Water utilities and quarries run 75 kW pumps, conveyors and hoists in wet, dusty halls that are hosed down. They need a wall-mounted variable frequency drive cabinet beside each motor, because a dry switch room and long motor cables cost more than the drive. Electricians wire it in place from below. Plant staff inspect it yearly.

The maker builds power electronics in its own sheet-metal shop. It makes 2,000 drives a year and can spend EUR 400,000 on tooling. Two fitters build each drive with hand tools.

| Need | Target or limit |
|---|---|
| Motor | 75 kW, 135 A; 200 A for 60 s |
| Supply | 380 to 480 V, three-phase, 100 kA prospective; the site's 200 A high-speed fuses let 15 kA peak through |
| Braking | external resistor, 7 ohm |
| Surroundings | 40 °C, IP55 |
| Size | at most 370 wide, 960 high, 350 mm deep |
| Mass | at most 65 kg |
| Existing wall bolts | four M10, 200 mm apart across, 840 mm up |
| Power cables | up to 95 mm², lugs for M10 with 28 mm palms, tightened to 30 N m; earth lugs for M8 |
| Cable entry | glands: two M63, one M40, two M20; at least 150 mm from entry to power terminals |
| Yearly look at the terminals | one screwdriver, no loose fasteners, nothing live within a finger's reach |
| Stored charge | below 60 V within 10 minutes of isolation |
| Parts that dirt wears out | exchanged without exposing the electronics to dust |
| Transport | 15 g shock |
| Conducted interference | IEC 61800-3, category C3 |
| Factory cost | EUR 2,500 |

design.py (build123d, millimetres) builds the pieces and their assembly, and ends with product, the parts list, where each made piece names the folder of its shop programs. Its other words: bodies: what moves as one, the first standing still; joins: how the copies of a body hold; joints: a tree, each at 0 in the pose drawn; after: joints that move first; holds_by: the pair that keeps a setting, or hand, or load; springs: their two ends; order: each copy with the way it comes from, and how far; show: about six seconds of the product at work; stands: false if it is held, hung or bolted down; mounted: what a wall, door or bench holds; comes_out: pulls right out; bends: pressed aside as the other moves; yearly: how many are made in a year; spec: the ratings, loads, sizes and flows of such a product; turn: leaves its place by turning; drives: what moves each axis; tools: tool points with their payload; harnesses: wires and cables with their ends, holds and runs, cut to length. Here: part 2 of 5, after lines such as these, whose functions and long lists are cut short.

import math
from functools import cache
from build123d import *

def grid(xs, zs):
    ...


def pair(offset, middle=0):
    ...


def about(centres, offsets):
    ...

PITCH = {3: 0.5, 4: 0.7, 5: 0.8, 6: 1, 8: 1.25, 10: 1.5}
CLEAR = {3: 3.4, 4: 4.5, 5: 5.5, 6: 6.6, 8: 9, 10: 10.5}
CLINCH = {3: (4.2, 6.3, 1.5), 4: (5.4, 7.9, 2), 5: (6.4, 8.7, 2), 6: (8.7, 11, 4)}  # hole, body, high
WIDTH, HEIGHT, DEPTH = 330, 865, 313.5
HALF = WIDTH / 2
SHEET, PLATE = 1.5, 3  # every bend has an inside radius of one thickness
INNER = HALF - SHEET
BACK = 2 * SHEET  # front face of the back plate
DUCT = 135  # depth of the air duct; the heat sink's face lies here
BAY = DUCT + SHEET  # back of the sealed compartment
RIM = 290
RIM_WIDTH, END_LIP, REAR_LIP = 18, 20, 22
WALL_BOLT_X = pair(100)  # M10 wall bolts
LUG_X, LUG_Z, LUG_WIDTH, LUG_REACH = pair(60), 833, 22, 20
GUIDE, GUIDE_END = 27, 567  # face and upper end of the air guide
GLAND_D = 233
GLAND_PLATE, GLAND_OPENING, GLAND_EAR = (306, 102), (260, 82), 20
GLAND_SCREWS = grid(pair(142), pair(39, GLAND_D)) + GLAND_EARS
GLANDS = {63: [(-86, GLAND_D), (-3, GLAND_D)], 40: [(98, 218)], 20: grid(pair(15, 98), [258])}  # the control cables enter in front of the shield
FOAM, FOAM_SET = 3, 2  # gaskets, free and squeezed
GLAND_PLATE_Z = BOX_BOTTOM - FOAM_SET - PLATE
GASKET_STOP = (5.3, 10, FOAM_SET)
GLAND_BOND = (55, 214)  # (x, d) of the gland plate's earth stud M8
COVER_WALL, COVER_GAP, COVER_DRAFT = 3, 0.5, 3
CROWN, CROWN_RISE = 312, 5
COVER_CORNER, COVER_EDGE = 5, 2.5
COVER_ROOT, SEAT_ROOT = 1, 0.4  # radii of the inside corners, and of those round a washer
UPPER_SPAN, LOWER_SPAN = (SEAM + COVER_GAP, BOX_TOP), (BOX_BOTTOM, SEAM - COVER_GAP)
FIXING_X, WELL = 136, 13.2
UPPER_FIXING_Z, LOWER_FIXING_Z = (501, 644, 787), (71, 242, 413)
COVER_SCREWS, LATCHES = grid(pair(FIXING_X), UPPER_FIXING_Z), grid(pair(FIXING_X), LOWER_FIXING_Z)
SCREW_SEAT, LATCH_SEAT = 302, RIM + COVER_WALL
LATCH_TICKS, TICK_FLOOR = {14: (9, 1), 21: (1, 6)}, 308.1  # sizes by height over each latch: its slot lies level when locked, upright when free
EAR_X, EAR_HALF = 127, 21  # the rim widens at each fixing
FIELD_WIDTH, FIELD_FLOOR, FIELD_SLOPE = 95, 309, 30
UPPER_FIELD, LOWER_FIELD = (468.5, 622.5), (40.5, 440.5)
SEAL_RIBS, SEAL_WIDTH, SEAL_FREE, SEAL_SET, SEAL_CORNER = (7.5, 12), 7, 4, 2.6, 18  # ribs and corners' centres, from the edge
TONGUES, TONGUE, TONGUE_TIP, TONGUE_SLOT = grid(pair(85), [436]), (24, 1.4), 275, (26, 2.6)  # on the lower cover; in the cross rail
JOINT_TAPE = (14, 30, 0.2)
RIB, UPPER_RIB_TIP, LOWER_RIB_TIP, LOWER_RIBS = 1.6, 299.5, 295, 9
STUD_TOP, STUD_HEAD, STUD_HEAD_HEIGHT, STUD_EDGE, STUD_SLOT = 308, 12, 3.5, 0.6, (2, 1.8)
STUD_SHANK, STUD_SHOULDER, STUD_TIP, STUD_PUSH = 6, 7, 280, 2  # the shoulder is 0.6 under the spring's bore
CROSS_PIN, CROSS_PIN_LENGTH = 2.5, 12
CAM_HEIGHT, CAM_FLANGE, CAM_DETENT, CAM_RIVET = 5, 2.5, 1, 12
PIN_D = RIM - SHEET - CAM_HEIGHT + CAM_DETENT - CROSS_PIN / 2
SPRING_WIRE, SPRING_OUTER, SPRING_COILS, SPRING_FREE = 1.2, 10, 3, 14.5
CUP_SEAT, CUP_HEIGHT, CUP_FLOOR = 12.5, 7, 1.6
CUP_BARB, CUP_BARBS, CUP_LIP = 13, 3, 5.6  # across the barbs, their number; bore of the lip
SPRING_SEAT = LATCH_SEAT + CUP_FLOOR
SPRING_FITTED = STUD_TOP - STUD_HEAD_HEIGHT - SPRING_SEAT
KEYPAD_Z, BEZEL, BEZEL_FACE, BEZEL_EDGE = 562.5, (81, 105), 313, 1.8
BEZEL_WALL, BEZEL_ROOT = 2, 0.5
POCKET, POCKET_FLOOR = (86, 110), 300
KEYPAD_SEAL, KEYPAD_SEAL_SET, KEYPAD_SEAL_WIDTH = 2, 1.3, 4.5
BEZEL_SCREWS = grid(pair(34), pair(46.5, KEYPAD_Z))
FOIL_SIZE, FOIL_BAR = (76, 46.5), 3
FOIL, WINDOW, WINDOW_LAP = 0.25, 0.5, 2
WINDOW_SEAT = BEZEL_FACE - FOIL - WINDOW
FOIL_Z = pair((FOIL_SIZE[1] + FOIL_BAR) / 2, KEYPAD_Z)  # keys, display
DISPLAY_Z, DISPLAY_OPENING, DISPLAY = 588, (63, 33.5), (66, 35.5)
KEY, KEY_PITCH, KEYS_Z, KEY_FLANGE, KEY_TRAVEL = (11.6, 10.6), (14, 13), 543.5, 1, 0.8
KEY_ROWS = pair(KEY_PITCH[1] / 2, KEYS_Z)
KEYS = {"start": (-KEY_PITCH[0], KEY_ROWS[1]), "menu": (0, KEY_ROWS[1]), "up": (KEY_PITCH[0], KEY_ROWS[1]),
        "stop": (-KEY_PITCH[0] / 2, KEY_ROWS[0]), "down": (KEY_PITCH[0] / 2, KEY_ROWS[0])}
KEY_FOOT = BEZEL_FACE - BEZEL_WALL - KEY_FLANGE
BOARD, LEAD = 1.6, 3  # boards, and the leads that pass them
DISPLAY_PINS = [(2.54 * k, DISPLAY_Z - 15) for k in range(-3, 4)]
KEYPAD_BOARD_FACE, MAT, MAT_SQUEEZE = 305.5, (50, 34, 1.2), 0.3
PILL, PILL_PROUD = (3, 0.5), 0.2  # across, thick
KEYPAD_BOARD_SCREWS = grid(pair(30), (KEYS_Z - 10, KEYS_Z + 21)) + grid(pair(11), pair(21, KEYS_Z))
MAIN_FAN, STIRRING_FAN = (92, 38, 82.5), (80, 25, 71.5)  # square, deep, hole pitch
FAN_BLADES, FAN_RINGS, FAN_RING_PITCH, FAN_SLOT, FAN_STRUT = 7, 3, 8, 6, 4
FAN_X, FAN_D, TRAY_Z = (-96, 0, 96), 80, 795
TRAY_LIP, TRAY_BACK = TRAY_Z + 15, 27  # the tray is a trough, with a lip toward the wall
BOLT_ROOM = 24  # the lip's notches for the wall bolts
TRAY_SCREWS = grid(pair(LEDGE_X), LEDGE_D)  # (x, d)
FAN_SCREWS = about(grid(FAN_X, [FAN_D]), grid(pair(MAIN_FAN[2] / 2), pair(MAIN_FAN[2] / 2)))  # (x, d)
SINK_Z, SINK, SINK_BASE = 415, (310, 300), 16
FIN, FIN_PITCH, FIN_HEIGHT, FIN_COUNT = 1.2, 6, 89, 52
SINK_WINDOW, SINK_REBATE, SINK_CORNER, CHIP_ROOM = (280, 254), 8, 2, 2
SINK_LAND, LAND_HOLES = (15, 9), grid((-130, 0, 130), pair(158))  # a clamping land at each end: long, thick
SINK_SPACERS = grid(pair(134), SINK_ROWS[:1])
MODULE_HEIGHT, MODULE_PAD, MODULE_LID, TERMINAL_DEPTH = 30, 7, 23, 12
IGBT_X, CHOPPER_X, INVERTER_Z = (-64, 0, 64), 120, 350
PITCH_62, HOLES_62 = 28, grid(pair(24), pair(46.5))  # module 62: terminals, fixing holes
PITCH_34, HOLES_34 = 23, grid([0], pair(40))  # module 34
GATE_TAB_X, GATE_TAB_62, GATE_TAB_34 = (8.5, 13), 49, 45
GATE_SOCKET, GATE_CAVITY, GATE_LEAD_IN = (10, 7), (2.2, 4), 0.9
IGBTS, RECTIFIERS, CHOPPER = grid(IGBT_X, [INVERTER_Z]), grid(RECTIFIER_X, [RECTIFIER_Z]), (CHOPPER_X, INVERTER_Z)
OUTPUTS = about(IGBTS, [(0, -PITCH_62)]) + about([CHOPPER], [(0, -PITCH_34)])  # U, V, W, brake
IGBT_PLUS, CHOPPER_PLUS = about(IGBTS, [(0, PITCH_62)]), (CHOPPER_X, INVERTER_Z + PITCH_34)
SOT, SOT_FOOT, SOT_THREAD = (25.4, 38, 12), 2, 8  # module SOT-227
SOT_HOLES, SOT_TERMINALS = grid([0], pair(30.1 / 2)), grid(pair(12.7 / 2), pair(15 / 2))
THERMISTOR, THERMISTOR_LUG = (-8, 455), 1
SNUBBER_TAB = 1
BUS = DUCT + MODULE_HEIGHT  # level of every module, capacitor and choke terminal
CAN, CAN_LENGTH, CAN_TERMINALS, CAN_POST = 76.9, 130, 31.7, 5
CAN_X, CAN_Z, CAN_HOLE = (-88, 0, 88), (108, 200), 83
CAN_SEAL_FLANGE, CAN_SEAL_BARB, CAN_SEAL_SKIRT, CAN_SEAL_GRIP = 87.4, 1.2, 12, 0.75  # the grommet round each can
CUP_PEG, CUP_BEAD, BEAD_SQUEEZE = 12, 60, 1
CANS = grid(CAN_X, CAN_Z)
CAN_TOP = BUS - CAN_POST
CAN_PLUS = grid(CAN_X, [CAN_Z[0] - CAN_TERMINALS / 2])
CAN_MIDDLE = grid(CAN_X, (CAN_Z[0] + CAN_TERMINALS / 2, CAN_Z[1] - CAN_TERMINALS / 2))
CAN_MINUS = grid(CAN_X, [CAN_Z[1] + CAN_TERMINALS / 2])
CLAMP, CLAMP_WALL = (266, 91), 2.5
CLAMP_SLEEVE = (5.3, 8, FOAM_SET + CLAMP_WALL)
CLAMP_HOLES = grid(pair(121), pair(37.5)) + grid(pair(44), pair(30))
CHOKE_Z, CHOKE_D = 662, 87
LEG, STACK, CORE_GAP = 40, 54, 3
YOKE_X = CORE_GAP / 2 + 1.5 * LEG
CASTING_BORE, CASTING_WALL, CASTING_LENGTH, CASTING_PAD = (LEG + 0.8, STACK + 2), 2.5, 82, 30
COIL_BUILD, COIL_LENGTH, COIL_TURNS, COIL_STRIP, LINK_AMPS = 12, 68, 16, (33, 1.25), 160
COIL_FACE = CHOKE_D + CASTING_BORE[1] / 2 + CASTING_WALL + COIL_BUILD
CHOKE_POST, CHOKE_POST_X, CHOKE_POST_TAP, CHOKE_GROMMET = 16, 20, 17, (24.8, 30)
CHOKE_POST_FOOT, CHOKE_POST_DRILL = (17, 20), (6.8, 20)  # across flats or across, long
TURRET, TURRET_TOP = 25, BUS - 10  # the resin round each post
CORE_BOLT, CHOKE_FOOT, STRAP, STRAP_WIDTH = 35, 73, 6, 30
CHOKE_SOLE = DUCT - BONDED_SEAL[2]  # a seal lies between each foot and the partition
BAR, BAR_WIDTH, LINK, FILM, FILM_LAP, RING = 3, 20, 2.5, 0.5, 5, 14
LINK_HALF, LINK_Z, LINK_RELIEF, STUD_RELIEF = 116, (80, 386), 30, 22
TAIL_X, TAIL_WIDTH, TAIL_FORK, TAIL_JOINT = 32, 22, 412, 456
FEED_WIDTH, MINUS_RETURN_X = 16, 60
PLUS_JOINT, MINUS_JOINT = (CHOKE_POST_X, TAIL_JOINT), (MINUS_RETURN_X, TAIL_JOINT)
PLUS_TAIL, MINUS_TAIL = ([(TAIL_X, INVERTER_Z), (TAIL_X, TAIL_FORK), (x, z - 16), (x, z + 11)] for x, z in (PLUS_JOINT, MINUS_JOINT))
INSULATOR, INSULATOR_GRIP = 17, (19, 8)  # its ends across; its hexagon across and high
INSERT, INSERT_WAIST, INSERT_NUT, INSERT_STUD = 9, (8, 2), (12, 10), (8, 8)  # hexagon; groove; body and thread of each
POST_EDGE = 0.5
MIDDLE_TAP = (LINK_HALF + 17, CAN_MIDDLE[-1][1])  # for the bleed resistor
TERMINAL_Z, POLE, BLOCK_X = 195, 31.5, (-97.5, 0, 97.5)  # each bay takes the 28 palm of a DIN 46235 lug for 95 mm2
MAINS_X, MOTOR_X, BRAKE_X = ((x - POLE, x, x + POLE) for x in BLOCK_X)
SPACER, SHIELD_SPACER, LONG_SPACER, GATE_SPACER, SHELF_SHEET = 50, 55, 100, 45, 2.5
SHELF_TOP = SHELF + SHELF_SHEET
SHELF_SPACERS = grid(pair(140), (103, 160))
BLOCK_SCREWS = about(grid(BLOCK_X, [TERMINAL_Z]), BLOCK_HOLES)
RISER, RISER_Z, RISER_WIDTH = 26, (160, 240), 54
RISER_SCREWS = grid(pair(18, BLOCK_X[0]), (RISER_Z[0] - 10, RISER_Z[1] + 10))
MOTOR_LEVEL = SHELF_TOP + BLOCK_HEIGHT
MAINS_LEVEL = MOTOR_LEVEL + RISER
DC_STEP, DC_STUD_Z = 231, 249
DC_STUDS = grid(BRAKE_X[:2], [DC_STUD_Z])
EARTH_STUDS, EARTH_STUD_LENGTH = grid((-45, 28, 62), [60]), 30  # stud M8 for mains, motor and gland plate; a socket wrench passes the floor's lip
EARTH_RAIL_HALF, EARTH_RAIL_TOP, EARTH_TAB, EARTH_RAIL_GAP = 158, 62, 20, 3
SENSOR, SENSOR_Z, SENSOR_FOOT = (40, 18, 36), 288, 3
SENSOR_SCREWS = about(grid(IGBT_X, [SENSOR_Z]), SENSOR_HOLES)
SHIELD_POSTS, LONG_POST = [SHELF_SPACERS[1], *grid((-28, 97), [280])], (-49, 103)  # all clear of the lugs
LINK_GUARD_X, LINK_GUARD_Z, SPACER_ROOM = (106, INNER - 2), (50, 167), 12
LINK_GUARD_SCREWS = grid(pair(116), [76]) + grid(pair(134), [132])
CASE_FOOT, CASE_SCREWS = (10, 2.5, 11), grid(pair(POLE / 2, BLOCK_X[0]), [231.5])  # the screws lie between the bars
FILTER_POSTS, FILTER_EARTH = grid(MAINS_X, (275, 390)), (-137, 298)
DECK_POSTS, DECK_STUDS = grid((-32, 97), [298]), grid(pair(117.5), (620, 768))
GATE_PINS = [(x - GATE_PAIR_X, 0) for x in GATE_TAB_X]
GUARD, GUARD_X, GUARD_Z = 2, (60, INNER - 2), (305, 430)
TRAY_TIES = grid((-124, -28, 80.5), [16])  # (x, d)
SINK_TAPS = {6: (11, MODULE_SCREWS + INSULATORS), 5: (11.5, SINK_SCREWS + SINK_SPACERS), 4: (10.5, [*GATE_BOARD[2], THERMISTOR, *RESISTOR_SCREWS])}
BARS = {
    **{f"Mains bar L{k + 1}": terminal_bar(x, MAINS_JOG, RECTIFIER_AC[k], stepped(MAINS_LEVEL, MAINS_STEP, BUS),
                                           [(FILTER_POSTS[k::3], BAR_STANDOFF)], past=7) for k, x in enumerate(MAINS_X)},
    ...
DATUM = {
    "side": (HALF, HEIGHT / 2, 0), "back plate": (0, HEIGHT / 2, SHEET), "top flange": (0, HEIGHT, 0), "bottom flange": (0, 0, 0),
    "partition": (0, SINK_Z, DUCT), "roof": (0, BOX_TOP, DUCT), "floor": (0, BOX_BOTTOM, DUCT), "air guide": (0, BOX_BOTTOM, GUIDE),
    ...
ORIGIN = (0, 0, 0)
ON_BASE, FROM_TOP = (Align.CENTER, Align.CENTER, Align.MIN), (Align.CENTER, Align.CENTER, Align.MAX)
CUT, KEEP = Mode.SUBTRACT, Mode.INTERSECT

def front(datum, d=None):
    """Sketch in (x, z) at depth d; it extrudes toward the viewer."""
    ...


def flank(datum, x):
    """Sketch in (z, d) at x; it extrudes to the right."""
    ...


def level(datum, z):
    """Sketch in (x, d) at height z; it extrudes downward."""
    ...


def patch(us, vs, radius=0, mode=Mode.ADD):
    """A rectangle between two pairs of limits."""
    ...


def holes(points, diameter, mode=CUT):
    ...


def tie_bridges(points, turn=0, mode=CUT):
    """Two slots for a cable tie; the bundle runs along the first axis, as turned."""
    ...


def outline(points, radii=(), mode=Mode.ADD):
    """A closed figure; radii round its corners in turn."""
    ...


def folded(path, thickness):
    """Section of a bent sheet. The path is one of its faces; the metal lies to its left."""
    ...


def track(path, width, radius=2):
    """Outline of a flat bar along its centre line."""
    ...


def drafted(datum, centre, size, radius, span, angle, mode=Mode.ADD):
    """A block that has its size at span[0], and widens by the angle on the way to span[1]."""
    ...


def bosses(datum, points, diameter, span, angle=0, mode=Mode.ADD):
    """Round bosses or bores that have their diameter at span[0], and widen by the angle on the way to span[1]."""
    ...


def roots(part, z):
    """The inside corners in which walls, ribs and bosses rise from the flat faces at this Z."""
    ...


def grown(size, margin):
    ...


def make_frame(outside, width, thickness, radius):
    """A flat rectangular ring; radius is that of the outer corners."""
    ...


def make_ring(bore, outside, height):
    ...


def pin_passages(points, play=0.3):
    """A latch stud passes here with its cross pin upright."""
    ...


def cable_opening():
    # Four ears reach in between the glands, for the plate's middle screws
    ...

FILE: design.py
def make_gland_plate():
    # Gland holes M63, M40 and M20
    with BuildPart() as plate:
        with BuildSketch(level(DATUM["gland plate"], GLAND_PLATE_Z + PLATE)):
            patch(pair(GLAND_PLATE[0] / 2), pair(GLAND_PLATE[1] / 2, GLAND_D), 4)
            for size, points in GLANDS.items():
                holes(points, size + 0.3)
            holes(GLAND_SCREWS, CLEAR[5])
            holes([GLAND_BOND], 8)
        extrude(amount=PLATE)
    return plate.part


def make_gland_gasket():
    # Each hole holds a ring that limits the squeeze
    opening = cable_opening()
    with BuildPart() as gasket:
        with BuildSketch(Plane((0, -GLAND_D, 0))):
            patch(pair(GLAND_PLATE[0] / 2), pair(GLAND_PLATE[1] / 2, GLAND_D), 4)
            add(opening, mode=CUT)
            holes(GLAND_SCREWS, GASKET_STOP[1])
        extrude(amount=FOAM)
    return gasket.part


def guard_slots(size):
    """Rings of slots over a fan, too narrow for a finger."""
    with BuildSketch() as guard:
        for ring in range(1, FAN_RINGS + 1):
            Circle(size / 2 - ring * FAN_RING_PITCH + FAN_SLOT)
            Circle(size / 2 - ring * FAN_RING_PITCH, mode=CUT)
        for turn in pair(45):
            Rectangle(size, FAN_STRUT, rotation=turn, mode=CUT)
            Rectangle(size, FAN_STRUT / 2, rotation=turn + 45, mode=CUT)
    return guard.sketch


def make_fan_tray():
    # Three fans hang under their finger guards; the notches in its lip pass the lugs and the wall bolts
    datum, guard, edge = DATUM["fan tray"], guard_slots(MAIN_FAN[0]), DUCT - 1.5
    with BuildPart() as tray:
        with BuildSketch(flank(datum, 0)):
            folded([(TRAY_LIP + SHEET, edge), (TRAY_Z, edge), (TRAY_Z, TRAY_BACK), (TRAY_LIP, TRAY_BACK), (TRAY_LIP, BACK + 1.5)], SHEET)
        extrude(amount=INNER - 1.5, both=True)
        with BuildSketch(level(datum, TRAY_Z + SHEET)):
            with Locations(*grid(FAN_X, [FAN_D])):
                add(guard)
            holes(TRAY_SCREWS + FAN_SCREWS, CLEAR[4], Mode.ADD)
        extrude(amount=SHEET, mode=CUT)
        with BuildSketch(level(datum, TRAY_LIP + SHEET)):
            for x, wide in grid(LUG_X, [LUG_WIDTH + 4]) + grid(WALL_BOLT_X, [BOLT_ROOM]):
                patch(pair(wide / 2, x), (0, LUG_REACH + 2), 4)
            tie_bridges(TRAY_TIES, mode=Mode.ADD)
        extrude(amount=SHEET, mode=CUT)
    return tray.part


# ---- Covers

def crowned(datum, inset):
    """Trims the part to the covers' crown, or to a face that lies inset under it."""
    radius = (HALF ** 2 + CROWN_RISE ** 2) / (2 * CROWN_RISE) - inset
    reach = HALF + 5
    end = CROWN - inset - radius + math.sqrt(radius ** 2 - reach ** 2)
    with BuildSketch(level(datum, datum[1])) as section:
        with BuildLine():
            ThreePointArc((reach, end), (0, CROWN - inset), (-reach, end))
            Polyline((-reach, end), (-reach, RIM - 5), (reach, RIM - 5), (reach, end))
        make_face()
    extrude(section.sketch, amount=HEIGHT / 2, both=True, mode=KEEP)


def cover_room(datum, size, field, ribs, wells, tongues):
    """The hollow behind a cover, less its two sealing ribs, stiffening ribs and the backs of its sunk field and wells."""
    centre, top, (rib_rows, rib_tip) = datum[:2], CROWN + 1, ribs
    with BuildPart() as seal_ribs:
        for inset in SEAL_RIBS:
            outer, inner = pair(RIB / 2, inset)
            drafted(datum, centre, grown(size, -outer), SEAL_CORNER - outer, (RIM + SEAL_SET, top), 0.6)
            drafted(datum, centre, grown(size, -inner), SEAL_CORNER - inner, (RIM + SEAL_SET, top), -0.6, CUT)
    with BuildPart() as room:
        drafted(datum, centre, grown(size, -COVER_WALL), COVER_CORNER - 2, (RIM + COVER_GAP, top), -COVER_DRAFT)
        crowned(datum, COVER_WALL)
        drafted(datum, (0, sum(field) / 2), (FIELD_WIDTH + 3.4, field[1] - field[0] + 2), 4, (FIELD_FLOOR - COVER_WALL, top), FIELD_SLOPE, CUT)
        back, crown = room.faces().filter_by(Plane.XY).sort_by(Axis.Z)[-1], room.faces().sort_by(Axis.Z)[-1]
        fillet(back.edges() + crown.inner_wires()[0].edges(), COVER_WALL / 2)
        add(seal_ribs.part, mode=CUT)
        for z in rib_rows:
            drafted(datum, (0, z), (WIDTH - 2 * SEAL_RIBS[1], RIB), 0, (rib_tip, top), 0.6, CUT)
        for place in tongues:
            drafted(datum, place, TONGUE, 0, (TONGUE_TIP, top), 0.6, CUT)
        points, across, foot = wells
        bosses(datum, points, across, (foot, top), 1, CUT)
        upright_edges = room.edges().filter_by(lambda edge: abs((edge % 0.5).Z) > 0.9)
        fillet([edge for edge in upright_edges if edge.vertices().filter_by_position(Axis.Z, *pair(0.01, rib_tip - RIM))], COVER_WALL / 2)
        walls = [face for face in room.faces() if abs(face.normal_at().Z) < 0.1]
        fillet([edge for wall in walls for edge in wall.edges() if edge.bounding_box().min.Z > SCREW_SEAT - RIM], COVER_ROOT)
    return room.part


def cover_shell(datum, span, field, ribs, wells, tongues=()):
    """A crowned tray with a sunk field down its middle."""
    size, top = (WIDTH, span[1] - span[0]), CROWN + 1
    room = cover_room(datum, size, field, ribs, wells, tongues)
    with BuildPart() as shell:
        drafted(datum, datum[:2], size, COVER_CORNER, (RIM + COVER_GAP, top), -COVER_DRAFT)
        crowned(datum, 0)
        fillet(shell.faces().sort_by(Axis.Z)[-1].edges(), COVER_EDGE)
        add(room, mode=CUT)
        drafted(datum, (0, sum(field) / 2), (FIELD_WIDTH, field[1] - field[0]), 3, (FIELD_FLOOR, top), FIELD_SLOPE, CUT)
        fillet(roots(shell.part, FIELD_FLOOR - RIM), COVER_ROOT)
    return shell.part


def make_upper_cover():
    """Six screw wells stand on the rim's ears; the keypad sits in a pocket of the field."""
    datum, keypad, wells = DATUM["upper cover"], (0, KEYPAD_Z), (COVER_SCREWS, WELL + 4, SCREW_SEAT - COVER_WALL)
    shell = cover_shell(datum, UPPER_SPAN, UPPER_FIELD, ((*UPPER_FIXING_Z[1:], sum(UPPER_FIXING_Z[1:]) / 2), UPPER_RIB_TIP), wells)
    with BuildPart() as cover:
        add(shell)
        drafted(datum, keypad, grown(POCKET, COVER_WALL), 6, (POCKET_FLOOR - COVER_WALL, FIELD_FLOOR - 1), 2)
        drafted(datum, keypad, POCKET, 3, (POCKET_FLOOR, CROWN), 2, CUT)
        fillet(roots(cover.part, POCKET_FLOOR - RIM) + roots(cover.part, FIELD_FLOOR - COVER_WALL - RIM), COVER_ROOT)
        drafted(datum, keypad, grown(POCKET, -14), 3, (POCKET_FLOOR - COVER_WALL, POCKET_FLOOR), 3, CUT)
        bosses(datum, BEZEL_SCREWS, 3.3, (POCKET_FLOOR - COVER_WALL, POCKET_FLOOR), mode=CUT)
        bosses(datum, COVER_SCREWS, 11.5, (RIM, SCREW_SEAT - 1), 1)
        bosses(datum, COVER_SCREWS, WELL, (CROWN, SCREW_SEAT), -1, CUT)
        fillet(roots(cover.part, SCREW_SEAT - COVER_WALL - RIM), COVER_ROOT)
        fillet(roots(cover.part, SCREW_SEAT - RIM), SEAT_ROOT)
        bosses(datum, COVER_SCREWS, CLEAR[6], (SCREW_SEAT, RIM), 1, CUT)
    return cover.part


def make_lower_cover():
    """Six deep wells hold the latches' springs and stand on the rim's ears. Two tongues carry it when it is unlatched, and key it."""
    datum, foot, cup_rim = DATUM["lower cover"], WELL + 3.5, LATCH_SEAT + CUP_HEIGHT
    lead_in = math.degrees(math.atan((WELL - CUP_SEAT) / 2 / (CROWN - cup_rim)))
    rib_rows = [LOWER_FIXING_Z[0] + k * (LOWER_FIXING_Z[-1] - LOWER_FIXING_Z[0]) / (LOWER_RIBS - 1) for k in range(LOWER_RIBS)]
    shell = cover_shell(datum, LOWER_SPAN, LOWER_FIELD, (rib_rows, LOWER_RIB_TIP), (LATCHES, foot, RIM), TONGUES)
    with BuildPart() as cover:
        add(shell)
        for place in TONGUES:
            drafted(datum, place, TONGUE, 0, (TONGUE_TIP, RIM + COVER_GAP), 0.6)
        bosses(datum, LATCHES, foot, (RIM, RIM + COVER_GAP), 1)
        bosses(datum, LATCHES, CUP_SEAT, (cup_rim, CROWN), lead_in, CUT)
        bosses(datum, LATCHES, CUP_SEAT, (LATCH_SEAT, cup_rim), mode=CUT)
        fillet(roots(cover.part, LATCH_SEAT - RIM), COVER_ROOT)
        for (x, z), (rise, size) in grid(LATCHES, LATCH_TICKS.items()):
            drafted(datum, (x, z + rise), size, 0.4, (TICK_FLOOR, CROWN), FIELD_SLOPE, CUT)
        with BuildSketch(front(datum)):
            pin_passages(LATCHES)
        extrude(amount=COVER_WALL + COVER_ROOT, mode=CUT)
    return cover.part


def make_cover_gasket(span):
    # Stuck on the cover's two sealing ribs, which sink into it; it comes off with the cover
    inset = (sum(SEAL_RIBS) - SEAL_WIDTH) / 2
    return make_frame(grown((WIDTH, span[1] - span[0]), -inset), SEAL_WIDTH, SEAL_FREE, SEAL_CORNER - inset)


def make_upper_gasket():
    return make_cover_gasket(UPPER_SPAN)


def make_lower_gasket():
    return make_cover_gasket(LOWER_SPAN)


def make_joint_tape():
    # Seals the joint of cross rail and rim from gasket to gasket, where the covers' seam lets water in
    with BuildPart() as tape:
        with BuildSketch():
            RectangleRounded(*JOINT_TAPE[:2], 2)
        extrude(amount=JOINT_TAPE[2])
    return tape.part


def make_latch_stud():
    """Slot and cross pin lie level when it is locked. The shoulder ends the push."""
    datum, neck = (0, 0, STUD_TOP), STUD_TOP - STUD_HEAD_HEIGHT
    with BuildPart() as stud:
        bosses(datum, [(0, 0)], STUD_HEAD, (neck, STUD_TOP))
        bosses(datum, [(0, 0)], STUD_SHOULDER, (SPRING_SEAT + STUD_PUSH, neck))
        bosses(datum, [(0, 0)], STUD_SHANK, (STUD_TIP, neck))
        rims = stud.edges().filter_by(GeomType.CIRCLE).sort_by(Axis.Z)
        chamfer([rims[0], rims[-1]], STUD_EDGE)
        Box(STUD_HEAD, *STUD_SLOT, align=FROM_TOP, mode=CUT)
        with Locations((0, 0, PIN_D - STUD_TOP)):
            Cylinder(CROSS_PIN / 2, STUD_HEAD, rotation=(0, 90, 0), mode=CUT)
    return stud.part


def make_latch_spring():
    # Draws the pin into its detent and presses the cover into its gasket
    return make_ring(SPRING_OUTER - 2 * SPRING_WIRE, SPRING_OUTER, SPRING_FITTED)


def make_latch_cup():
    # Seats the spring and keeps the stud captive. Barbed rings hold and seal it in its well, and a lip seals on the shank
    body, barb, room, lip = CUP_SEAT / 2 + 0.05, CUP_BARB / 2, SPRING_OUTER / 2 + 0.25, CUP_LIP / 2
    backs = [CUP_HEIGHT * (k + 1) / CUP_BARBS for k in range(CUP_BARBS)]
    barbs = [corner for z in backs for corner in ((body, z - 1.2), (barb, z - 0.5), (barb, z), (body, z))]
    with BuildPart() as cup:
        with BuildSketch(Plane.XZ):
            outline([(body, 0), *barbs[:-1], (room + 0.1, CUP_HEIGHT), (room, CUP_FLOOR), (lip, CUP_FLOOR),
                     (lip, CUP_FLOOR - 0.5), (STUD_SHANK / 2 + 0.3, 0)], [COVER_ROOT])
        revolve(axis=Axis.Z)
    return cup.part


def make_latch_cam():
    # The pin enters the upright slot, climbs two ramps, and falls past their crests into the detent at the stops
    hub, edge, seat = 17, CROSS_PIN / 2 + 0.15, CAM_DETENT - CAM_HEIGHT
    with BuildPart() as cam:
        drafted(ORIGIN, (0, 0), (hub + 0.5, 2 * CAM_RIVET + 9), 5, (0, -CAM_FLANGE), -2)
        bosses(ORIGIN, [(0, 0)], hub, (-CAM_FLANGE, -CAM_HEIGHT), -2)
        with BuildSketch(Plane.XY.offset(-CAM_HEIGHT)):
            for way in pair(1):
                patch((way * edge, way * hub), (-way * edge, -way * hub))
            Circle(hub / 2 - 0.5, mode=KEEP)
        extrude(amount=-2.5, taper=2)
        for way in pair(1):
            with BuildSketch(Plane.XZ.offset(-way * 2.5)):
                outline([(0, -CAM_HEIGHT), (way * 4, -CAM_HEIGHT), (0, -CAM_FLANGE + 0.5)])
            extrude(amount=-way * 4.2, mode=CUT)
            with BuildSketch(Plane.YZ):
                outline([(-way * edge, -CAM_HEIGHT), (-way * edge, seat), (0, seat), (way * 5, -CAM_HEIGHT)])
            extrude(amount=way * hub, mode=CUT)
        bosses(ORIGIN, [(0, 0)], STUD_SHANK + 0.8, (0, -2 * CAM_HEIGHT), 2, CUT)
        drafted(ORIGIN, (0, 0), (2 * edge + 0.2, CROSS_PIN_LENGTH + 1), 0.5, (0, -2 * CAM_HEIGHT), 2, CUT)
        bosses(ORIGIN, grid([0], pair(CAM_RIVET)), 3.1, (0, -CAM_FLANGE), 2, CUT)
    return cam.part


# ---- Keypad

def make_keypad_bezel():
    """Its skirt is as thick as its face is under the foils."""
    datum, centre = DATUM["bezel"], (0, KEYPAD_Z)
    rim, under = POCKET_FLOOR + KEYPAD_SEAL_SET, BEZEL_FACE - BEZEL_WALL
    mat_face = KEYPAD_BOARD_FACE + MAT[2] - MAT_SQUEEZE
    with BuildPart() as bezel:
        drafted(datum, centre, BEZEL, 2.5, (BEZEL_FACE, rim), 1.5)
        fillet(bezel.faces().sort_by(Axis.Z)[-1].edges(), BEZEL_EDGE)
        drafted(datum, centre, grown(BEZEL, FOIL - BEZEL_WALL), 1, (under, rim), 1.5, CUT)
        drafted(datum, (0, KEYS_Z), grown(MAT, -1), 2, (mat_face, under), 1)  # this rib seals on the key mat
        drafted(datum, (0, KEYS_Z), grown(MAT, -2.2), 1, (mat_face, under), -1, CUT)
        bosses(datum, BEZEL_SCREWS, 5.6, (POCKET_FLOOR, under), 0.6)
        bosses(datum, BEZEL_SCREWS, 2.4, (POCKET_FLOOR, under + BEZEL_ROOT), -0.6, CUT)
        bosses(datum, KEYPAD_BOARD_SCREWS, 4.4, (KEYPAD_BOARD_FACE, under), 0.6)
        bosses(datum, KEYPAD_BOARD_SCREWS, 1.8, (KEYPAD_BOARD_FACE, under + BEZEL_ROOT), -0.6, CUT)
        fillet(roots(bezel.part, under - datum[2]) + roots(bezel.part, under + BEZEL_ROOT - datum[2]), BEZEL_ROOT)
        for z in FOIL_Z:
            drafted(datum, (0, z), grown(FOIL_SIZE, 0.2), 1.2, (BEZEL_FACE - FOIL, BEZEL_FACE), 3, CUT)
        drafted(datum, (0, DISPLAY_Z), grown(DISPLAY_OPENING, WINDOW_LAP + 0.2), 1.2, (WINDOW_SEAT, BEZEL_FACE), 3, CUT)
        fillet([edge for seat in (BEZEL_FACE - FOIL, WINDOW_SEAT) for edge in roots(bezel.part, seat - datum[2])], 0.2)
        with BuildSketch(front(datum, under)):
            patch(pair(DISPLAY_OPENING[0] / 2), pair(DISPLAY_OPENING[1] / 2, DISPLAY_Z), 0.5)
            with Locations(*KEYS.values()):
                RectangleRounded(*grown(KEY, 0.2), 1.2)
        extrude(amount=BEZEL_WALL, mode=CUT)
    return bezel.part


def make_keypad_gasket():
    # The bezel's skirt sinks into it until the bosses stand on the pocket's floor
    return make_frame(grown(POCKET, -COVER_ROOT), KEYPAD_SEAL_WIDTH, KEYPAD_SEAL, 2.5)


def make_display_window():
    """A dark contrast filter, held under the foil's edge."""
    with BuildPart() as window:
        with BuildSketch():
            RectangleRounded(*grown(DISPLAY_OPENING, WINDOW_LAP), 1)
        extrude(amount=WINDOW)
    return window.part


def make_display_foil():
    with BuildPart() as foil:
        with BuildSketch(front(DATUM["display foil"])):
            patch(pair(FOIL_SIZE[0] / 2), pair(FOIL_SIZE[1] / 2, FOIL_Z[1]), 1)
            patch(pair(DISPLAY_OPENING[0] / 2), pair(DISPLAY_OPENING[1] / 2, DISPLAY_Z), 0.5, CUT)
        extrude(amount=FOIL)
    return foil.part


def make_key_foil():
    with BuildPart() as foil:
        with BuildSketch(front(DATUM["key foil"])):
            patch(pair(FOIL_SIZE[0] / 2), pair(FOIL_SIZE[1] / 2, FOIL_Z[0]), 1)
            for count, z in zip((2, 3), KEY_ROWS):
                patch(pair(count * KEY_PITCH[0] / 2 - 0.5), pair(KEY_PITCH[1] / 2, z), mode=CUT)
        extrude(amount=FOIL)
    return foil.part


@cache
def make_key():
    """Its flange keeps it behind the bezel's face."""
    with BuildPart() as key:
        with BuildSketch():
            RectangleRounded(*grown(KEY, 0.9), 1)
        extrude(amount=KEY_FLANGE)
        drafted(ORIGIN, (0, 0), KEY, 1, (KEY_FLANGE, DEPTH - KEY_FOOT), -1)
        fillet(key.faces().sort_by(Axis.Z)[-1].edges(), 0.4)
    return key.part


def make_contact_pill():
    with BuildPart() as pill:
        Cylinder(PILL[0] / 2, PILL[1], align=ON_BASE)
    return pill.part


def make_key_mat(pockets=True):
    # Five domes, each moulded on to a carbon pill, return the keys
    # Fitting presses each in by 0.3, so that its pill closes the board's contact 0.3 before the key's travel ends
    top, base, tip = KEY_FOOT - KEYPAD_BOARD_FACE + MAT_SQUEEZE, MAT[2], KEY_TRAVEL + PILL_PROUD
    with BuildPart() as dome:
        with BuildSketch(Plane.XZ):
            outline([(0, tip), (2, tip), (2.2, 2.4), (2.8, 2.4), (4.4, 0.8), (4.4, 0), (5.5, 0), (5.5, base),
                     (4.8, base), (3, 3), (3, top), (0, top)])
        revolve(axis=Axis.Z)
        if pockets:
            bosses(ORIGIN, [(0, 0)], PILL[0], (KEY_TRAVEL, KEY_TRAVEL + PILL[1]), mode=CUT)
    with BuildPart() as mat:
        with BuildSketch(front(DATUM["key mat"])):
            patch(pair(MAT[0] / 2), pair(MAT[1] / 2, KEYS_Z), 2)
            patch(pair(KEYPAD_BOARD_SCREWS[1][0] + 5), pair(5, KEYPAD_BOARD_SCREWS[1][1]), 2)  # two ears hang on the bezel's bosses
            holes(KEYPAD_BOARD_SCREWS[:2], 4.5)
            holes(KEYS.values(), 10)
        extrude(amount=base)
        with Locations(front(DATUM["key mat"])), Locations(*KEYS.values()):
            add(dome.part)
    return mat.part


def make_keypad_board():
    # Notched round the bezel's bosses
    with BuildPart() as board:
        with BuildSketch(front(DATUM["keypad board"])):
            patch(pair(BEZEL[0] / 2 - 3), pair(BEZEL[1] / 2 - 3, KEYPAD_Z))
            with Locations(*BEZEL_SCREWS):
                RectangleRounded(9, 9, 1, mode=CUT)
            holes(KEYPAD_BOARD_SCREWS, 2.4)
            holes(DISPLAY_PINS, 1)
        extrude(amount=BOARD)
    return board.part


def make_display():
    with BuildPart() as display:
        Box(*DISPLAY, BEZEL_FACE - BEZEL_WALL - KEYPAD_BOARD_FACE, align=ON_BASE)
        with Locations(*about(DISPLAY_PINS, [(0, -DISPLAY_Z)])):
            Box(0.6, 0.6, LEAD, align=FROM_TOP)
    return display.part


# ---- Heat sink, modules and what else sits on it

def make_heat_sink():
    # Skived fins; seats for modules 62 and 34, a rebate for the gasket, and lands by which the base is bolted down for milling
    datum = DATUM["sink"]
    with BuildPart() as sink:
        Box(*grown(SINK, -SINK_REBATE), FOAM_SET, align=FROM_TOP)
        fillet(sink.edges().filter_by(Axis.Z), SINK_CORNER)
        with Locations((0, 0, -FOAM_SET)):
            Box(*SINK, SINK_BASE - FOAM_SET, align=FROM_TOP)
        with BuildSketch(Plane.XY.offset(-SINK_BASE)):
            Rectangle(SINK[0], SINK[1] + 2 * SINK_LAND[0])
            holes(LAND_HOLES, CLEAR[6])
        extrude(amount=SINK_LAND[1])
        with Locations((0, 0, -SINK_BASE)), GridLocations(FIN_PITCH, 0, FIN_COUNT, 1):
            Box(FIN, SINK[1], FIN_HEIGHT, align=FROM_TOP)
        for size, (depth, points) in SINK_TAPS.items():
            bosses(datum, points, size, (DUCT - depth, DUCT), mode=CUT)
            bosses(datum, points, size - PITCH[size], (DUCT - depth - CHIP_ROOM, DUCT), mode=CUT)
    return sink.part


def make_sink_gasket():
    # Lies in the sink's rebate, which limits its squeeze
    return make_frame(grown(SINK, -0.5), SINK_REBATE - 1, FOAM, 3)


def module_top(pitch, width, tabs):
    """Three M6 terminals on their towers, and the 2.8 gate tabs."""
    terminals = grid([0], (-pitch, 0, pitch))
    with Locations(*terminals):
        Box(width, pitch - 6, MODULE_HEIGHT - 1, align=ON_BASE)
        Cylinder(RING / 2, MODULE_HEIGHT, align=ON_BASE)
    with Locations(*tabs):
        Box(0.5, 2.8, MODULE_HEIGHT, align=ON_BASE)
    bosses(ORIGIN, terminals, 6, (MODULE_HEIGHT - TERMINAL_DEPTH, MODULE_HEIGHT), mode=CUT)


def make_igbt_module():
    """Module 62. From the bottom up: output, minus, plus, gates."""
    with BuildPart() as module:
        with BuildSketch():
            RectangleRounded(61.4, 106.4, 3)
        extrude(amount=MODULE_LID)
        with BuildSketch(Plane.XY.offset(MODULE_PAD)):
            with Locations(*[(x + math.copysign(4, x), z + math.copysign(4, z)) for x, z in HOLES_62]):
                RectangleRounded(22, 22, 6)
        extrude(amount=MODULE_LID, mode=CUT)
        bosses(ORIGIN, HOLES_62, 6.4, (0, MODULE_PAD), mode=CUT)
        module_top(PITCH_62, 28, grid([way * x for way in pair(1) for x in GATE_TAB_X], [GATE_TAB_62]))
    return module.part


def make_narrow_module():
    """Module 34: the rectifiers and the brake chopper."""
    with BuildPart() as module:
        with BuildSketch():
            RectangleRounded(34, 94, 2)
        extrude(amount=MODULE_LID)
        with BuildSketch(Plane.XY.offset(MODULE_PAD)):
            with Locations(*[(x, z + math.copysign(6, z)) for x, z in HOLES_34]):
                SlotCenterToCenter(12, 12, rotation=90)
        extrude(amount=MODULE_LID, mode=CUT)
        bosses(ORIGIN, HOLES_34, 6.4, (0, MODULE_PAD), mode=CUT)
        module_top(PITCH_34, 22, grid(GATE_TAB_X, [GATE_TAB_34]))
    return module.part


def make_gate_socket():
    """Stands under the gate board. A funnel leads each tab between two sprung leaves, which follow it 0.5 to either side."""
    mouth, roof = MODULE_LID + 0.5 - GATE_SPACER, MODULE_HEIGHT + 6 - GATE_SPACER
    throat = mouth + GATE_LEAD_IN
    leaf = [(0.25, roof), (0.25, throat + 1.6), (0.7, throat + 0.2)]
    with BuildPart() as socket:
        Box(*GATE_SOCKET, -mouth, align=FROM_TOP)
        with Locations(*GATE_PINS):
            Box(0.6, 1, LEAD, align=ON_BASE)
        for pin in GATE_PINS:
            drafted(ORIGIN, pin, GATE_CAVITY, 0, (throat, mouth), 45, CUT)
            drafted(ORIGIN, pin, grown(GATE_CAVITY, 0.4), 0, (throat, roof), 0, CUT)
        with BuildSketch(Plane.XZ):
            for (x, _), way in grid(GATE_PINS, pair(1)):
                outline([*((x + way * u, v) for u, v in leaf), *((x + way * (u + 0.25), v) for u, v in leaf[::-1])])
        extrude(amount=1.2, both=True)
    return socket.part


def make_snubber():
    """Its two tabs go under an IGBT's plus and minus screws."""
    with BuildPart() as snubber:
        with BuildSketch(Plane.XY.offset(1)):
            patch((14, 38), pair(21), 1.5)
        extrude(amount=30)
        for z in pair(PITCH_62 / 2):
            with BuildSketch(level(ORIGIN, z)):
                folded([(-RING / 2, 0), (10, 0), (10, 9), (15, 9)], SNUBBER_TAB)
            extrude(amount=RING / 2, both=True)
        bosses(ORIGIN, grid([0], pair(PITCH_62 / 2)), CLEAR[6], (0, SNUBBER_TAB), mode=CUT)
    return snubber.part

def make_bleed_resistor():
    """Module SOT-227 with two resistors; its right terminals are their common point."""
    wide, long, high = SOT
    with BuildPart() as resistor:
        with BuildSketch():
            RectangleRounded(wide, long, 5)
        extrude(amount=high - 3)
        with BuildSketch(Plane.XY.offset(SOT_FOOT)):
            with Locations(*[(x, z + math.copysign(4, z)) for x, z in SOT_HOLES]):
                SlotCenterToCenter(8, 8.4, rotation=90)
        extrude(amount=high, mode=CUT)
        bosses(ORIGIN, SOT_HOLES, 4.2, (0, SOT_FOOT), mode=CUT)
        bosses(ORIGIN, SOT_TERMINALS, 8, (SOT_FOOT, high))
        bosses(ORIGIN, SOT_TERMINALS, 4, (high - SOT_THREAD, high), mode=CUT)
    return resistor.part


def make_thermistor():
    with BuildPart() as sensor:
        with BuildSketch():
            Circle(4.5)
            patch(pair(2.5), (0, 8))
            Circle(2.15, mode=CUT)
        extrude(amount=THERMISTOR_LUG)
        with Locations((0, 12)):
            Box(5, 10, 5, align=ON_BASE)
    return sensor.part


def insert_body(length, flats=INSERT, waist=INSERT_WAIST):
    """The hexagon holds an insert against turning, and the groove against pulling."""
    across, wide = waist
    with BuildPart() as body:
        Cylinder(across / 2, length, align=ON_BASE)
        hexagon(flats, (0, (length - wide) / 2))
        hexagon(flats, ((length + wide) / 2, length))
    return body.part


def make_insulator_stud():
    body = insert_body(INSERT_STUD[0])
    with BuildPart() as stud:
        Cylinder(3, INSERT_STUD[1], align=FROM_TOP)
        chamfer(stud.edges().sort_by(Axis.Z)[0], 0.6)
        add(body)
    return stud.part


def make_insulator_nut():
    (length, deep), body = INSERT_NUT, insert_body(INSERT_NUT[0])
    with BuildPart() as nut:
        add(body)
        bosses(ORIGIN, [(0, 0)], 6, (length - deep, length), mode=CUT)
    return nut.part


def make_post_insulator():
    # Moulded over a stud and a nut, and screwed into the heat sink by its hexagon
    (flats, high), stud, nut = INSULATOR_GRIP, insert_body(INSERT_STUD[0]), insert_body(INSERT_NUT[0])
    grip = pair(high / 2, MODULE_HEIGHT / 2)
    with BuildPart() as post:
        with BuildSketch(Plane.XY.offset(MODULE_HEIGHT / 2)):
            RegularPolygon(flats / 2, 6, major_radius=False)
        extrude(amount=high / 2, both=True, taper=1)
        for span in ((0, grip[0]), (MODULE_HEIGHT, grip[1])):
            bosses(ORIGIN, [(0, 0)], INSULATOR, span, 1)
        fillet(roots(post.part, grip[0]) + roots(post.part, grip[1]), 0.6)
        add([stud, nut.moved(Location((0, 0, MODULE_HEIGHT - INSERT_NUT[0])))], mode=CUT)
    return post.part


# ---- Capacitor bank

def make_capacitor():
    """Can 76.9 with M6 terminals 31.7 apart; the origin lies in its lid."""
    terminals = grid([0], pair(CAN_TERMINALS / 2))
    with BuildPart() as can:
        Cylinder(CAN / 2, CAN_LENGTH, align=FROM_TOP)
        fillet(can.edges().filter_by(GeomType.CIRCLE), 1.5)
        Cylinder(CAN / 2 - 6, 1.5, align=FROM_TOP, mode=CUT)
        bosses(ORIGIN, terminals, RING, (-1.5, CAN_POST))
        bosses(ORIGIN, terminals, 6, (CAN_POST - TERMINAL_DEPTH, CAN_POST), mode=CUT)
    return can.part


def make_capacitor_cup():
    # Insulates a can's foot; the bead takes up the scatter of its length, and the peg stands in the air guide
    room, bore, peg, bead = CAN_TOP - CAN_LENGTH - GUIDE, CAN / 2, CUP_PEG / 2, CUP_BEAD / 2
    floor, crest = room - BEAD_SQUEEZE, room + BEAD_SQUEEZE
    with BuildPart() as cup:
        with BuildSketch(Plane.XZ):
            outline([(0, 0), (peg - 2.5, 0), (peg - 2.3, -4), (peg - 0.3, -4), (peg, 0),
                     (bore + 2.1, 0), (bore + 2.5, 14), (bore + 0.4, 14), (bore, floor),
                     (bead + 1.5, floor), (bead + 0.5, crest), (bead - 0.5, crest), (bead - 1.5, floor), (0, floor)])
        revolve(axis=Axis.Z)
    return cup.part


def make_capacitor_clamp():
    # Three hoods press a row of cans into their cups; steel sleeves bear the nuts' load, and the plate traps the grommets
    datum, cans, under = (0, 0, BAY), grid(CAN_X, [0]), BAY + FOAM_SET
    with BuildPart() as clamp:
        drafted(datum, (0, 0), CLAMP, 4, (under, under + CLAMP_WALL), -2)
        bosses(datum, cans, CAN + 0.5 + 2 * CLAMP_WALL, (CAN_TOP + CLAMP_WALL, under + CLAMP_WALL), 1)
        bosses(datum, cans, CAN + 0.5, (CAN_TOP, under), 1, CUT)
        bosses(datum, cans, CAN - 12, (CAN_TOP, CAN_TOP + CLAMP_WALL), 2, CUT)
        bosses(datum, CLAMP_HOLES, CLAMP_SLEEVE[1] + 0.3, (under, under + CLAMP_WALL), mode=CUT)
        fillet([edge for d in (under + CLAMP_WALL, CAN_TOP) for edge in roots(clamp.part, d - BAY)], CLAMP_WALL / 2)
    return clamp.part


def make_capacitor_grommet():
    # Lines the partition's hole, in which the can squeezes it by a fifth; its groove takes the sheet, from Z = 0
    # Its skirt insulates the can from the sheet on the wet side, and ends in a second sealing lip
    can, hole, flange, top, tip = CAN / 2, CAN_HOLE / 2, CAN_SEAL_FLANGE / 2, SHEET + FOAM_SET, -CAN_SEAL_SKIRT
    lip, barb = can - CAN_SEAL_GRIP, hole + CAN_SEAL_BARB
    with BuildPart() as grommet:
        with BuildSketch(Plane.XZ):
            outline([(can + 0.8, top), (lip, SHEET), (lip, 0), (can, -1.5), (can, tip + 3), (lip, tip + 1), (lip, tip),
                     (can + 1.5, tip), (hole - 0.7, -4), (barb, -0.8), (barb, 0), (hole, 0), (hole, SHEET), (flange, SHEET), (flange, top)])
        revolve(axis=Axis.Z)
    return grommet.part


# ---- DC choke

def make_choke_core():
    # One U of laminations; the origin lies in the middle of the gap
    with BuildPart() as core:
        with BuildSketch():
            patch((CORE_GAP / 2, YOKE_X + LEG / 2), pair(1.5 * LEG))
            patch((0, YOKE_X - LEG / 2), pair(LEG / 2), mode=CUT)
            holes(grid([YOKE_X], pair(CORE_BOLT)), 7)
        extrude(amount=STACK / 2, both=True)
    return core.part


def make_gap_spacer():
    # Sets the air gap in each leg
    with BuildPart() as spacer:
        Box(STACK, LEG, CORE_GAP, align=ON_BASE)
    return spacer.part


def make_choke_coil():
    # A double disc of strip, so that both ends come out on the outer face
    return make_frame(grown(CASTING_BORE[::-1], CASTING_WALL + COIL_BUILD), COIL_BUILD, COIL_LENGTH, 1 + CASTING_WALL + COIL_BUILD)


def make_choke_post(tapped=True):
    # Brazed to a bared end of the strip. Its hexagon lies in the casting, which takes the screw's torque
    datum, (flats, foot) = (0, 0, COIL_FACE), CHOKE_POST_FOOT
    with BuildPart() as post:
        hexagon(flats, (0, foot))
        bosses(datum, [(0, 0)], CHOKE_POST, (COIL_FACE, BUS))
        chamfer(post.edges().sort_by(Axis.Z)[-1], POST_EDGE)
        if tapped:
            bosses(datum, [(0, 0)], 8, (BUS - CHOKE_POST_TAP, BUS), mode=CUT)
            bosses(datum, [(0, 0)], CHOKE_POST_DRILL[0], (BUS - CHOKE_POST_DRILL[1], BUS), mode=CUT)
    return post.part


def casting_inserts(tapped=True):
    """A coil and its two posts, as they stand in the mould."""
    return [Location((-COIL_LENGTH / 2, 0, 0), (0, 90, 0)) * make_choke_coil(),
            *(Location((x, 0, COIL_FACE - CHOKE_D)) * make_choke_post(tapped) for x in pair(CHOKE_POST_X))]


def make_coil_casting():
    # Epoxy all round a coil. Its turrets pass the partition in grommets, so that nothing live lies bare in the wet duct
    datum, inserts, build = (0, 0, CHOKE_D), casting_inserts(tapped=False), COIL_BUILD + 2 * CASTING_WALL
    with BuildPart() as casting:
        with BuildSketch(Plane.YZ):
            RectangleRounded(*grown(CASTING_BORE, build), 1 + build)
            RectangleRounded(*CASTING_BORE, 1, mode=CUT)
            patch(pair(CASTING_PAD / 2), (STACK / 2, CASTING_BORE[1] / 2))  # it lies on the core, and sets the posts' height
        extrude(amount=CASTING_LENGTH / 2, both=True)
        fillet([edge for end in casting.faces().filter_by(Plane.YZ) for edge in end.outer_wire().edges()], 4)
        bosses(datum, grid(pair(CHOKE_POST_X), [0]), TURRET, (TURRET_TOP, COIL_FACE + CASTING_WALL), 1)
        fillet(casting.edges().group_by(Axis.Z)[-1], 1.5)
        add(inserts, mode=CUT)
    return casting.part


def make_choke_bracket():
    # Clamps a yoke; its two flush studs pass the partition and hang it on the beams
    face, foot, step, end = CHOKE_D + STACK / 2, CHOKE_SOLE - PLATE, CHOKE_FOOT - 18, CHOKE_FOOT + 10
    datum = (0, 0, face)
    with BuildPart() as bracket:
        with BuildSketch(flank(datum, 0)):
            folded([(-end, foot), (-step, foot), (-step, face), (step, face), (step, foot), (end, foot)], PLATE)
        extrude(amount=STRAP_WIDTH / 2, both=True)
        bosses(datum, grid([0], pair(CORE_BOLT)), CLEAR[6], (face, DUCT), mode=CUT)
        bosses(datum, grid([0], pair(CHOKE_FOOT)), 6, (face, DUCT), mode=CUT)
    return bracket.part


def make_choke_strap():
    # Tapped for the core bolts
    with BuildPart() as strap:
        with BuildSketch():
            RectangleRounded(STRAP_WIDTH, 3 * LEG, 3)
            holes(grid([0], pair(CORE_BOLT)), 6)
        extrude(amount=STRAP)
    return strap.part


# ---- Laminated link and bars

def make_minus_plate():
    # The rear sheet of the link
    top = INVERTER_Z + 9
    with BuildPart() as plate:
        with BuildSketch(front(DATUM["minus plate"])):
            patch(pair(LINK_HALF), (CAN_Z[1] + 4, top), 4)
            patch((0, CHOPPER_X + 10), (INVERTER_Z - 9, top), 4)
            track(MINUS_TAIL, TAIL_WIDTH)
            holes(OUTPUTS[:3], LINK_RELIEF)
            patch(pair(LINK_RELIEF / 2, CHOPPER_X), (OUTPUTS[3][1] - LINK_RELIEF / 2, INVERTER_Z - 9), 4, CUT)
            holes([*CAN_MINUS, *IGBTS, CHOPPER], CLEAR[6])
            holes([DC_STUDS[0], MINUS_JOINT], 6)
            holes(DC_STUDS[1:], STUD_RELIEF)  # behind the head of the plus plate's stud
        extrude(amount=LINK)
    return plate.part


def make_middle_plate():
    # Joins the two rows of cans in series
    with BuildPart() as plate:
        with BuildSketch(front(DATUM["middle plate"])):
            patch(pair(LINK_HALF), (CAN_Z[0] + 4, CAN_Z[1] - 4), 4)
            patch((0, MIDDLE_TAP[0] + 7), pair(7, MIDDLE_TAP[1]), 4)
            holes(CAN_MIDDLE, CLEAR[6])
            holes([MIDDLE_TAP], 4)
        extrude(amount=LINK)
    return plate.part


def make_link_film():
    with BuildPart() as film:
        with BuildSketch(front(DATUM["film"])):
            patch(pair(LINK_HALF + FILM_LAP), (LINK_Z[0] - FILM_LAP, LINK_Z[1] + FILM_LAP), 4)
            patch((0, CHOPPER_X + 10 + FILM_LAP), (OUTPUTS[3][1] - LINK_RELIEF / 2, LINK_Z[1] + FILM_LAP), 4)
            patch(pair(TAIL_WIDTH / 2 + FILM_LAP, TAIL_X), (INVERTER_Z, TAIL_FORK))
            patch((CHOKE_POST_X - TAIL_WIDTH / 2 - FILM_LAP, MINUS_RETURN_X + TAIL_WIDTH / 2 + FILM_LAP), (TAIL_FORK - 7, TAIL_JOINT - 13), 4)
            holes([*CAN_PLUS, *CAN_MIDDLE, *CAN_MINUS, *OUTPUTS, *IGBTS, *IGBT_PLUS, CHOPPER, CHOPPER_PLUS], RING + 0.5)
            patch(pair(BAR_WIDTH / 2 + 1, BRAKE_X[0]), (DC_STEP - 1, DC_STUD_Z + 12), 1, CUT)
        extrude(amount=FILM)
    return film.part


def make_plus_plate():
    # The front sheet of the link, with windows round all that is at another voltage
    relief, top = LINK_RELIEF / 2, INVERTER_Z + RING
    with BuildPart() as plate:
        with BuildSketch(front(DATUM["plus plate"])):
            patch(pair(LINK_HALF), LINK_Z, 4)
            patch((0, CHOPPER_X + 10), (top, LINK_Z[1]), 4)
            track(PLUS_TAIL, TAIL_WIDTH)
            for x, z in OUTPUTS:
                patch((x - relief, x + relief + 2), (z - relief, top), 4, CUT)
            holes(CAN_MIDDLE[:3], LINK_RELIEF)
            with Locations(*CANS[3:]):
                SlotCenterToCenter(CAN_TERMINALS, LINK_RELIEF, rotation=90, mode=CUT)
            patch(pair(BAR_WIDTH / 2 + 8, BRAKE_X[0]), (DC_STEP - 16, DC_STUD_Z + 19), 4, CUT)
            holes([*CAN_PLUS, *IGBT_PLUS, CHOPPER_PLUS], CLEAR[6])
            holes([DC_STUDS[1]], 6)
            holes([PLUS_JOINT], CLEAR[6])
        extrude(amount=LINK)
    return plate.part


def bar_datum(name):
    """A bar's origin lies under its first hole."""
    run, levels, drillings = BARS[name]
    return (*drillings[0][0][0], levels[0][1])


def make_bar(name):
    run, levels, drillings = BARS[name]
    datum = bar_datum(name)
    flat = len(levels) == 1
    with BuildPart() as bar:
        with BuildSketch(front(datum, min(d for z, d in levels))):
            for path, width in run:
                track(path, width)
            for points, diameter in drillings:
                holes(points, diameter)
        extrude(amount=BAR if flat else MAINS_LEVEL + BAR - BUS)
        if not flat:
            with BuildSketch(flank(datum, -HALF)):
                folded(levels, BAR)
            extrude(amount=WIDTH, mode=KEEP)
    return bar.part


def make_mains_bar_l1():
    return make_bar("Mains bar L1")


def make_mains_bar_l2():
    return make_bar("Mains bar L2")


def make_mains_bar_l3():
    return make_bar("Mains bar L3")


def make_motor_bar_u():
    return make_bar("Motor bar U")


def make_motor_bar_v():
    return make_bar("Motor bar V")


def make_motor_bar_w():
    return make_bar("Motor bar W")


def make_brake_bar():
    return make_bar("Brake bar")


def make_minus_link():
    return make_bar("Minus link")


def make_plus_link():
    return make_bar("Plus link")


def make_plus_feed_bar():
    return make_bar("Plus feed bar")


def make_minus_feed_bar():
    return make_bar("Minus feed bar")


def make_plus_return_bar():
    return make_bar("Plus return bar")


def make_minus_return_bar():
    return make_bar("Minus return bar")


def make_contact_ring():
    # Makes up the height of one link plate and the film at a terminal
    return make_ring(CLEAR[6], RING, LINK + FILM)


def make_output_post():
    # Leads a module's output through the link to its bar
    return make_ring(CLEAR[6], RING, MOTOR_LEVEL - BUS)


# ---- Terminals, sensors and mains filter

def make_terminal_plate():
    # Covers the link and carries blocks and sensors; the notches pass the rim's ears
    narrow, wide = EAR_X - 2, HALF - RIM_WIDTH - 1
    with BuildPart() as plate:
        with BuildSketch(front(DATUM["terminal plate"])):
            patch(pair(narrow), (EARTH_RAIL_TOP + EARTH_RAIL_GAP, SENSOR_Z), 3)
            holes(EARTH_STUDS, EARTH_TAB + 2 * EARTH_RAIL_GAP)
            patch(pair(wide), (LOWER_FIXING_Z[0] + EAR_HALF + 2, LOWER_FIXING_Z[1] - EAR_HALF - 2), 3)
            patch(pair(wide), (LOWER_FIXING_Z[1] + EAR_HALF + 2, SENSOR_Z + 19.5), 3)
            patch((BRAKE_X[0] - 19, BRAKE_X[1] + 19), (DC_STEP - 9, DC_STUD_Z + 19), 3, CUT)
            for points, diameter in ((SHELF_SPACERS + SINK_SPACERS, CLEAR[5]), (SENSOR_SCREWS, CLINCH[3][0]),
                                     (RISER_SCREWS + LINK_GUARD_SCREWS, CLINCH[4][0]),
                                     ([*SHIELD_POSTS[1:], LONG_POST, *DECK_POSTS], CLINCH[5][0]), ([*BLOCK_SCREWS[4:], FILTER_EARTH], 4)):
                holes(points, diameter)
        extrude(amount=SHELF_SHEET)
    return plate.part


def make_link_guard():
    # Closes the gap between terminal plate and side wall, so that no finger gets from the cable bay to the link
    with BuildPart() as guard:
        with BuildSketch(front(DATUM["link guard"])):
            patch(LINK_GUARD_X, LINK_GUARD_Z, 3)
            patch((0, SHELF_SPACERS[3][0] + SPACER_ROOM / 2), (RISER_Z[0] - 20, TERMINAL_Z), 3, CUT)  # round the riser's foot and a spacer
            holes(SHELF_SPACERS[1:2], SPACER_ROOM)
            holes(LINK_GUARD_SCREWS[1::2], CLEAR[4])
        extrude(amount=GUARD / 2, both=True)
    return guard.part


def make_mains_riser():
    # Lifts the mains terminals, so that their bars pass in front of the motor bars
    datum, (low, high) = DATUM["riser"], RISER_Z
    top = SHELF_TOP + RISER - SHEET
    with BuildPart() as riser:
        with BuildSketch(flank(datum, BLOCK_X[0])):
            folded([(low - 18, SHELF_TOP), (low + SHEET, SHELF_TOP), (low + SHEET, top), (high - SHEET, top),
                    (high - SHEET, SHELF_TOP), (high + 18, SHELF_TOP)], SHEET)
        extrude(amount=RISER_WIDTH / 2, both=True)
        bosses(datum, RISER_SCREWS, CLEAR[4], (SHELF_TOP, top), mode=CUT)
        bosses(datum, BLOCK_SCREWS[:4], 4, (top, top + SHEET), mode=CUT)
        bosses(datum, CASE_SCREWS, CLINCH[4][0], (top, top + SHEET), mode=CUT)
    return riser.part
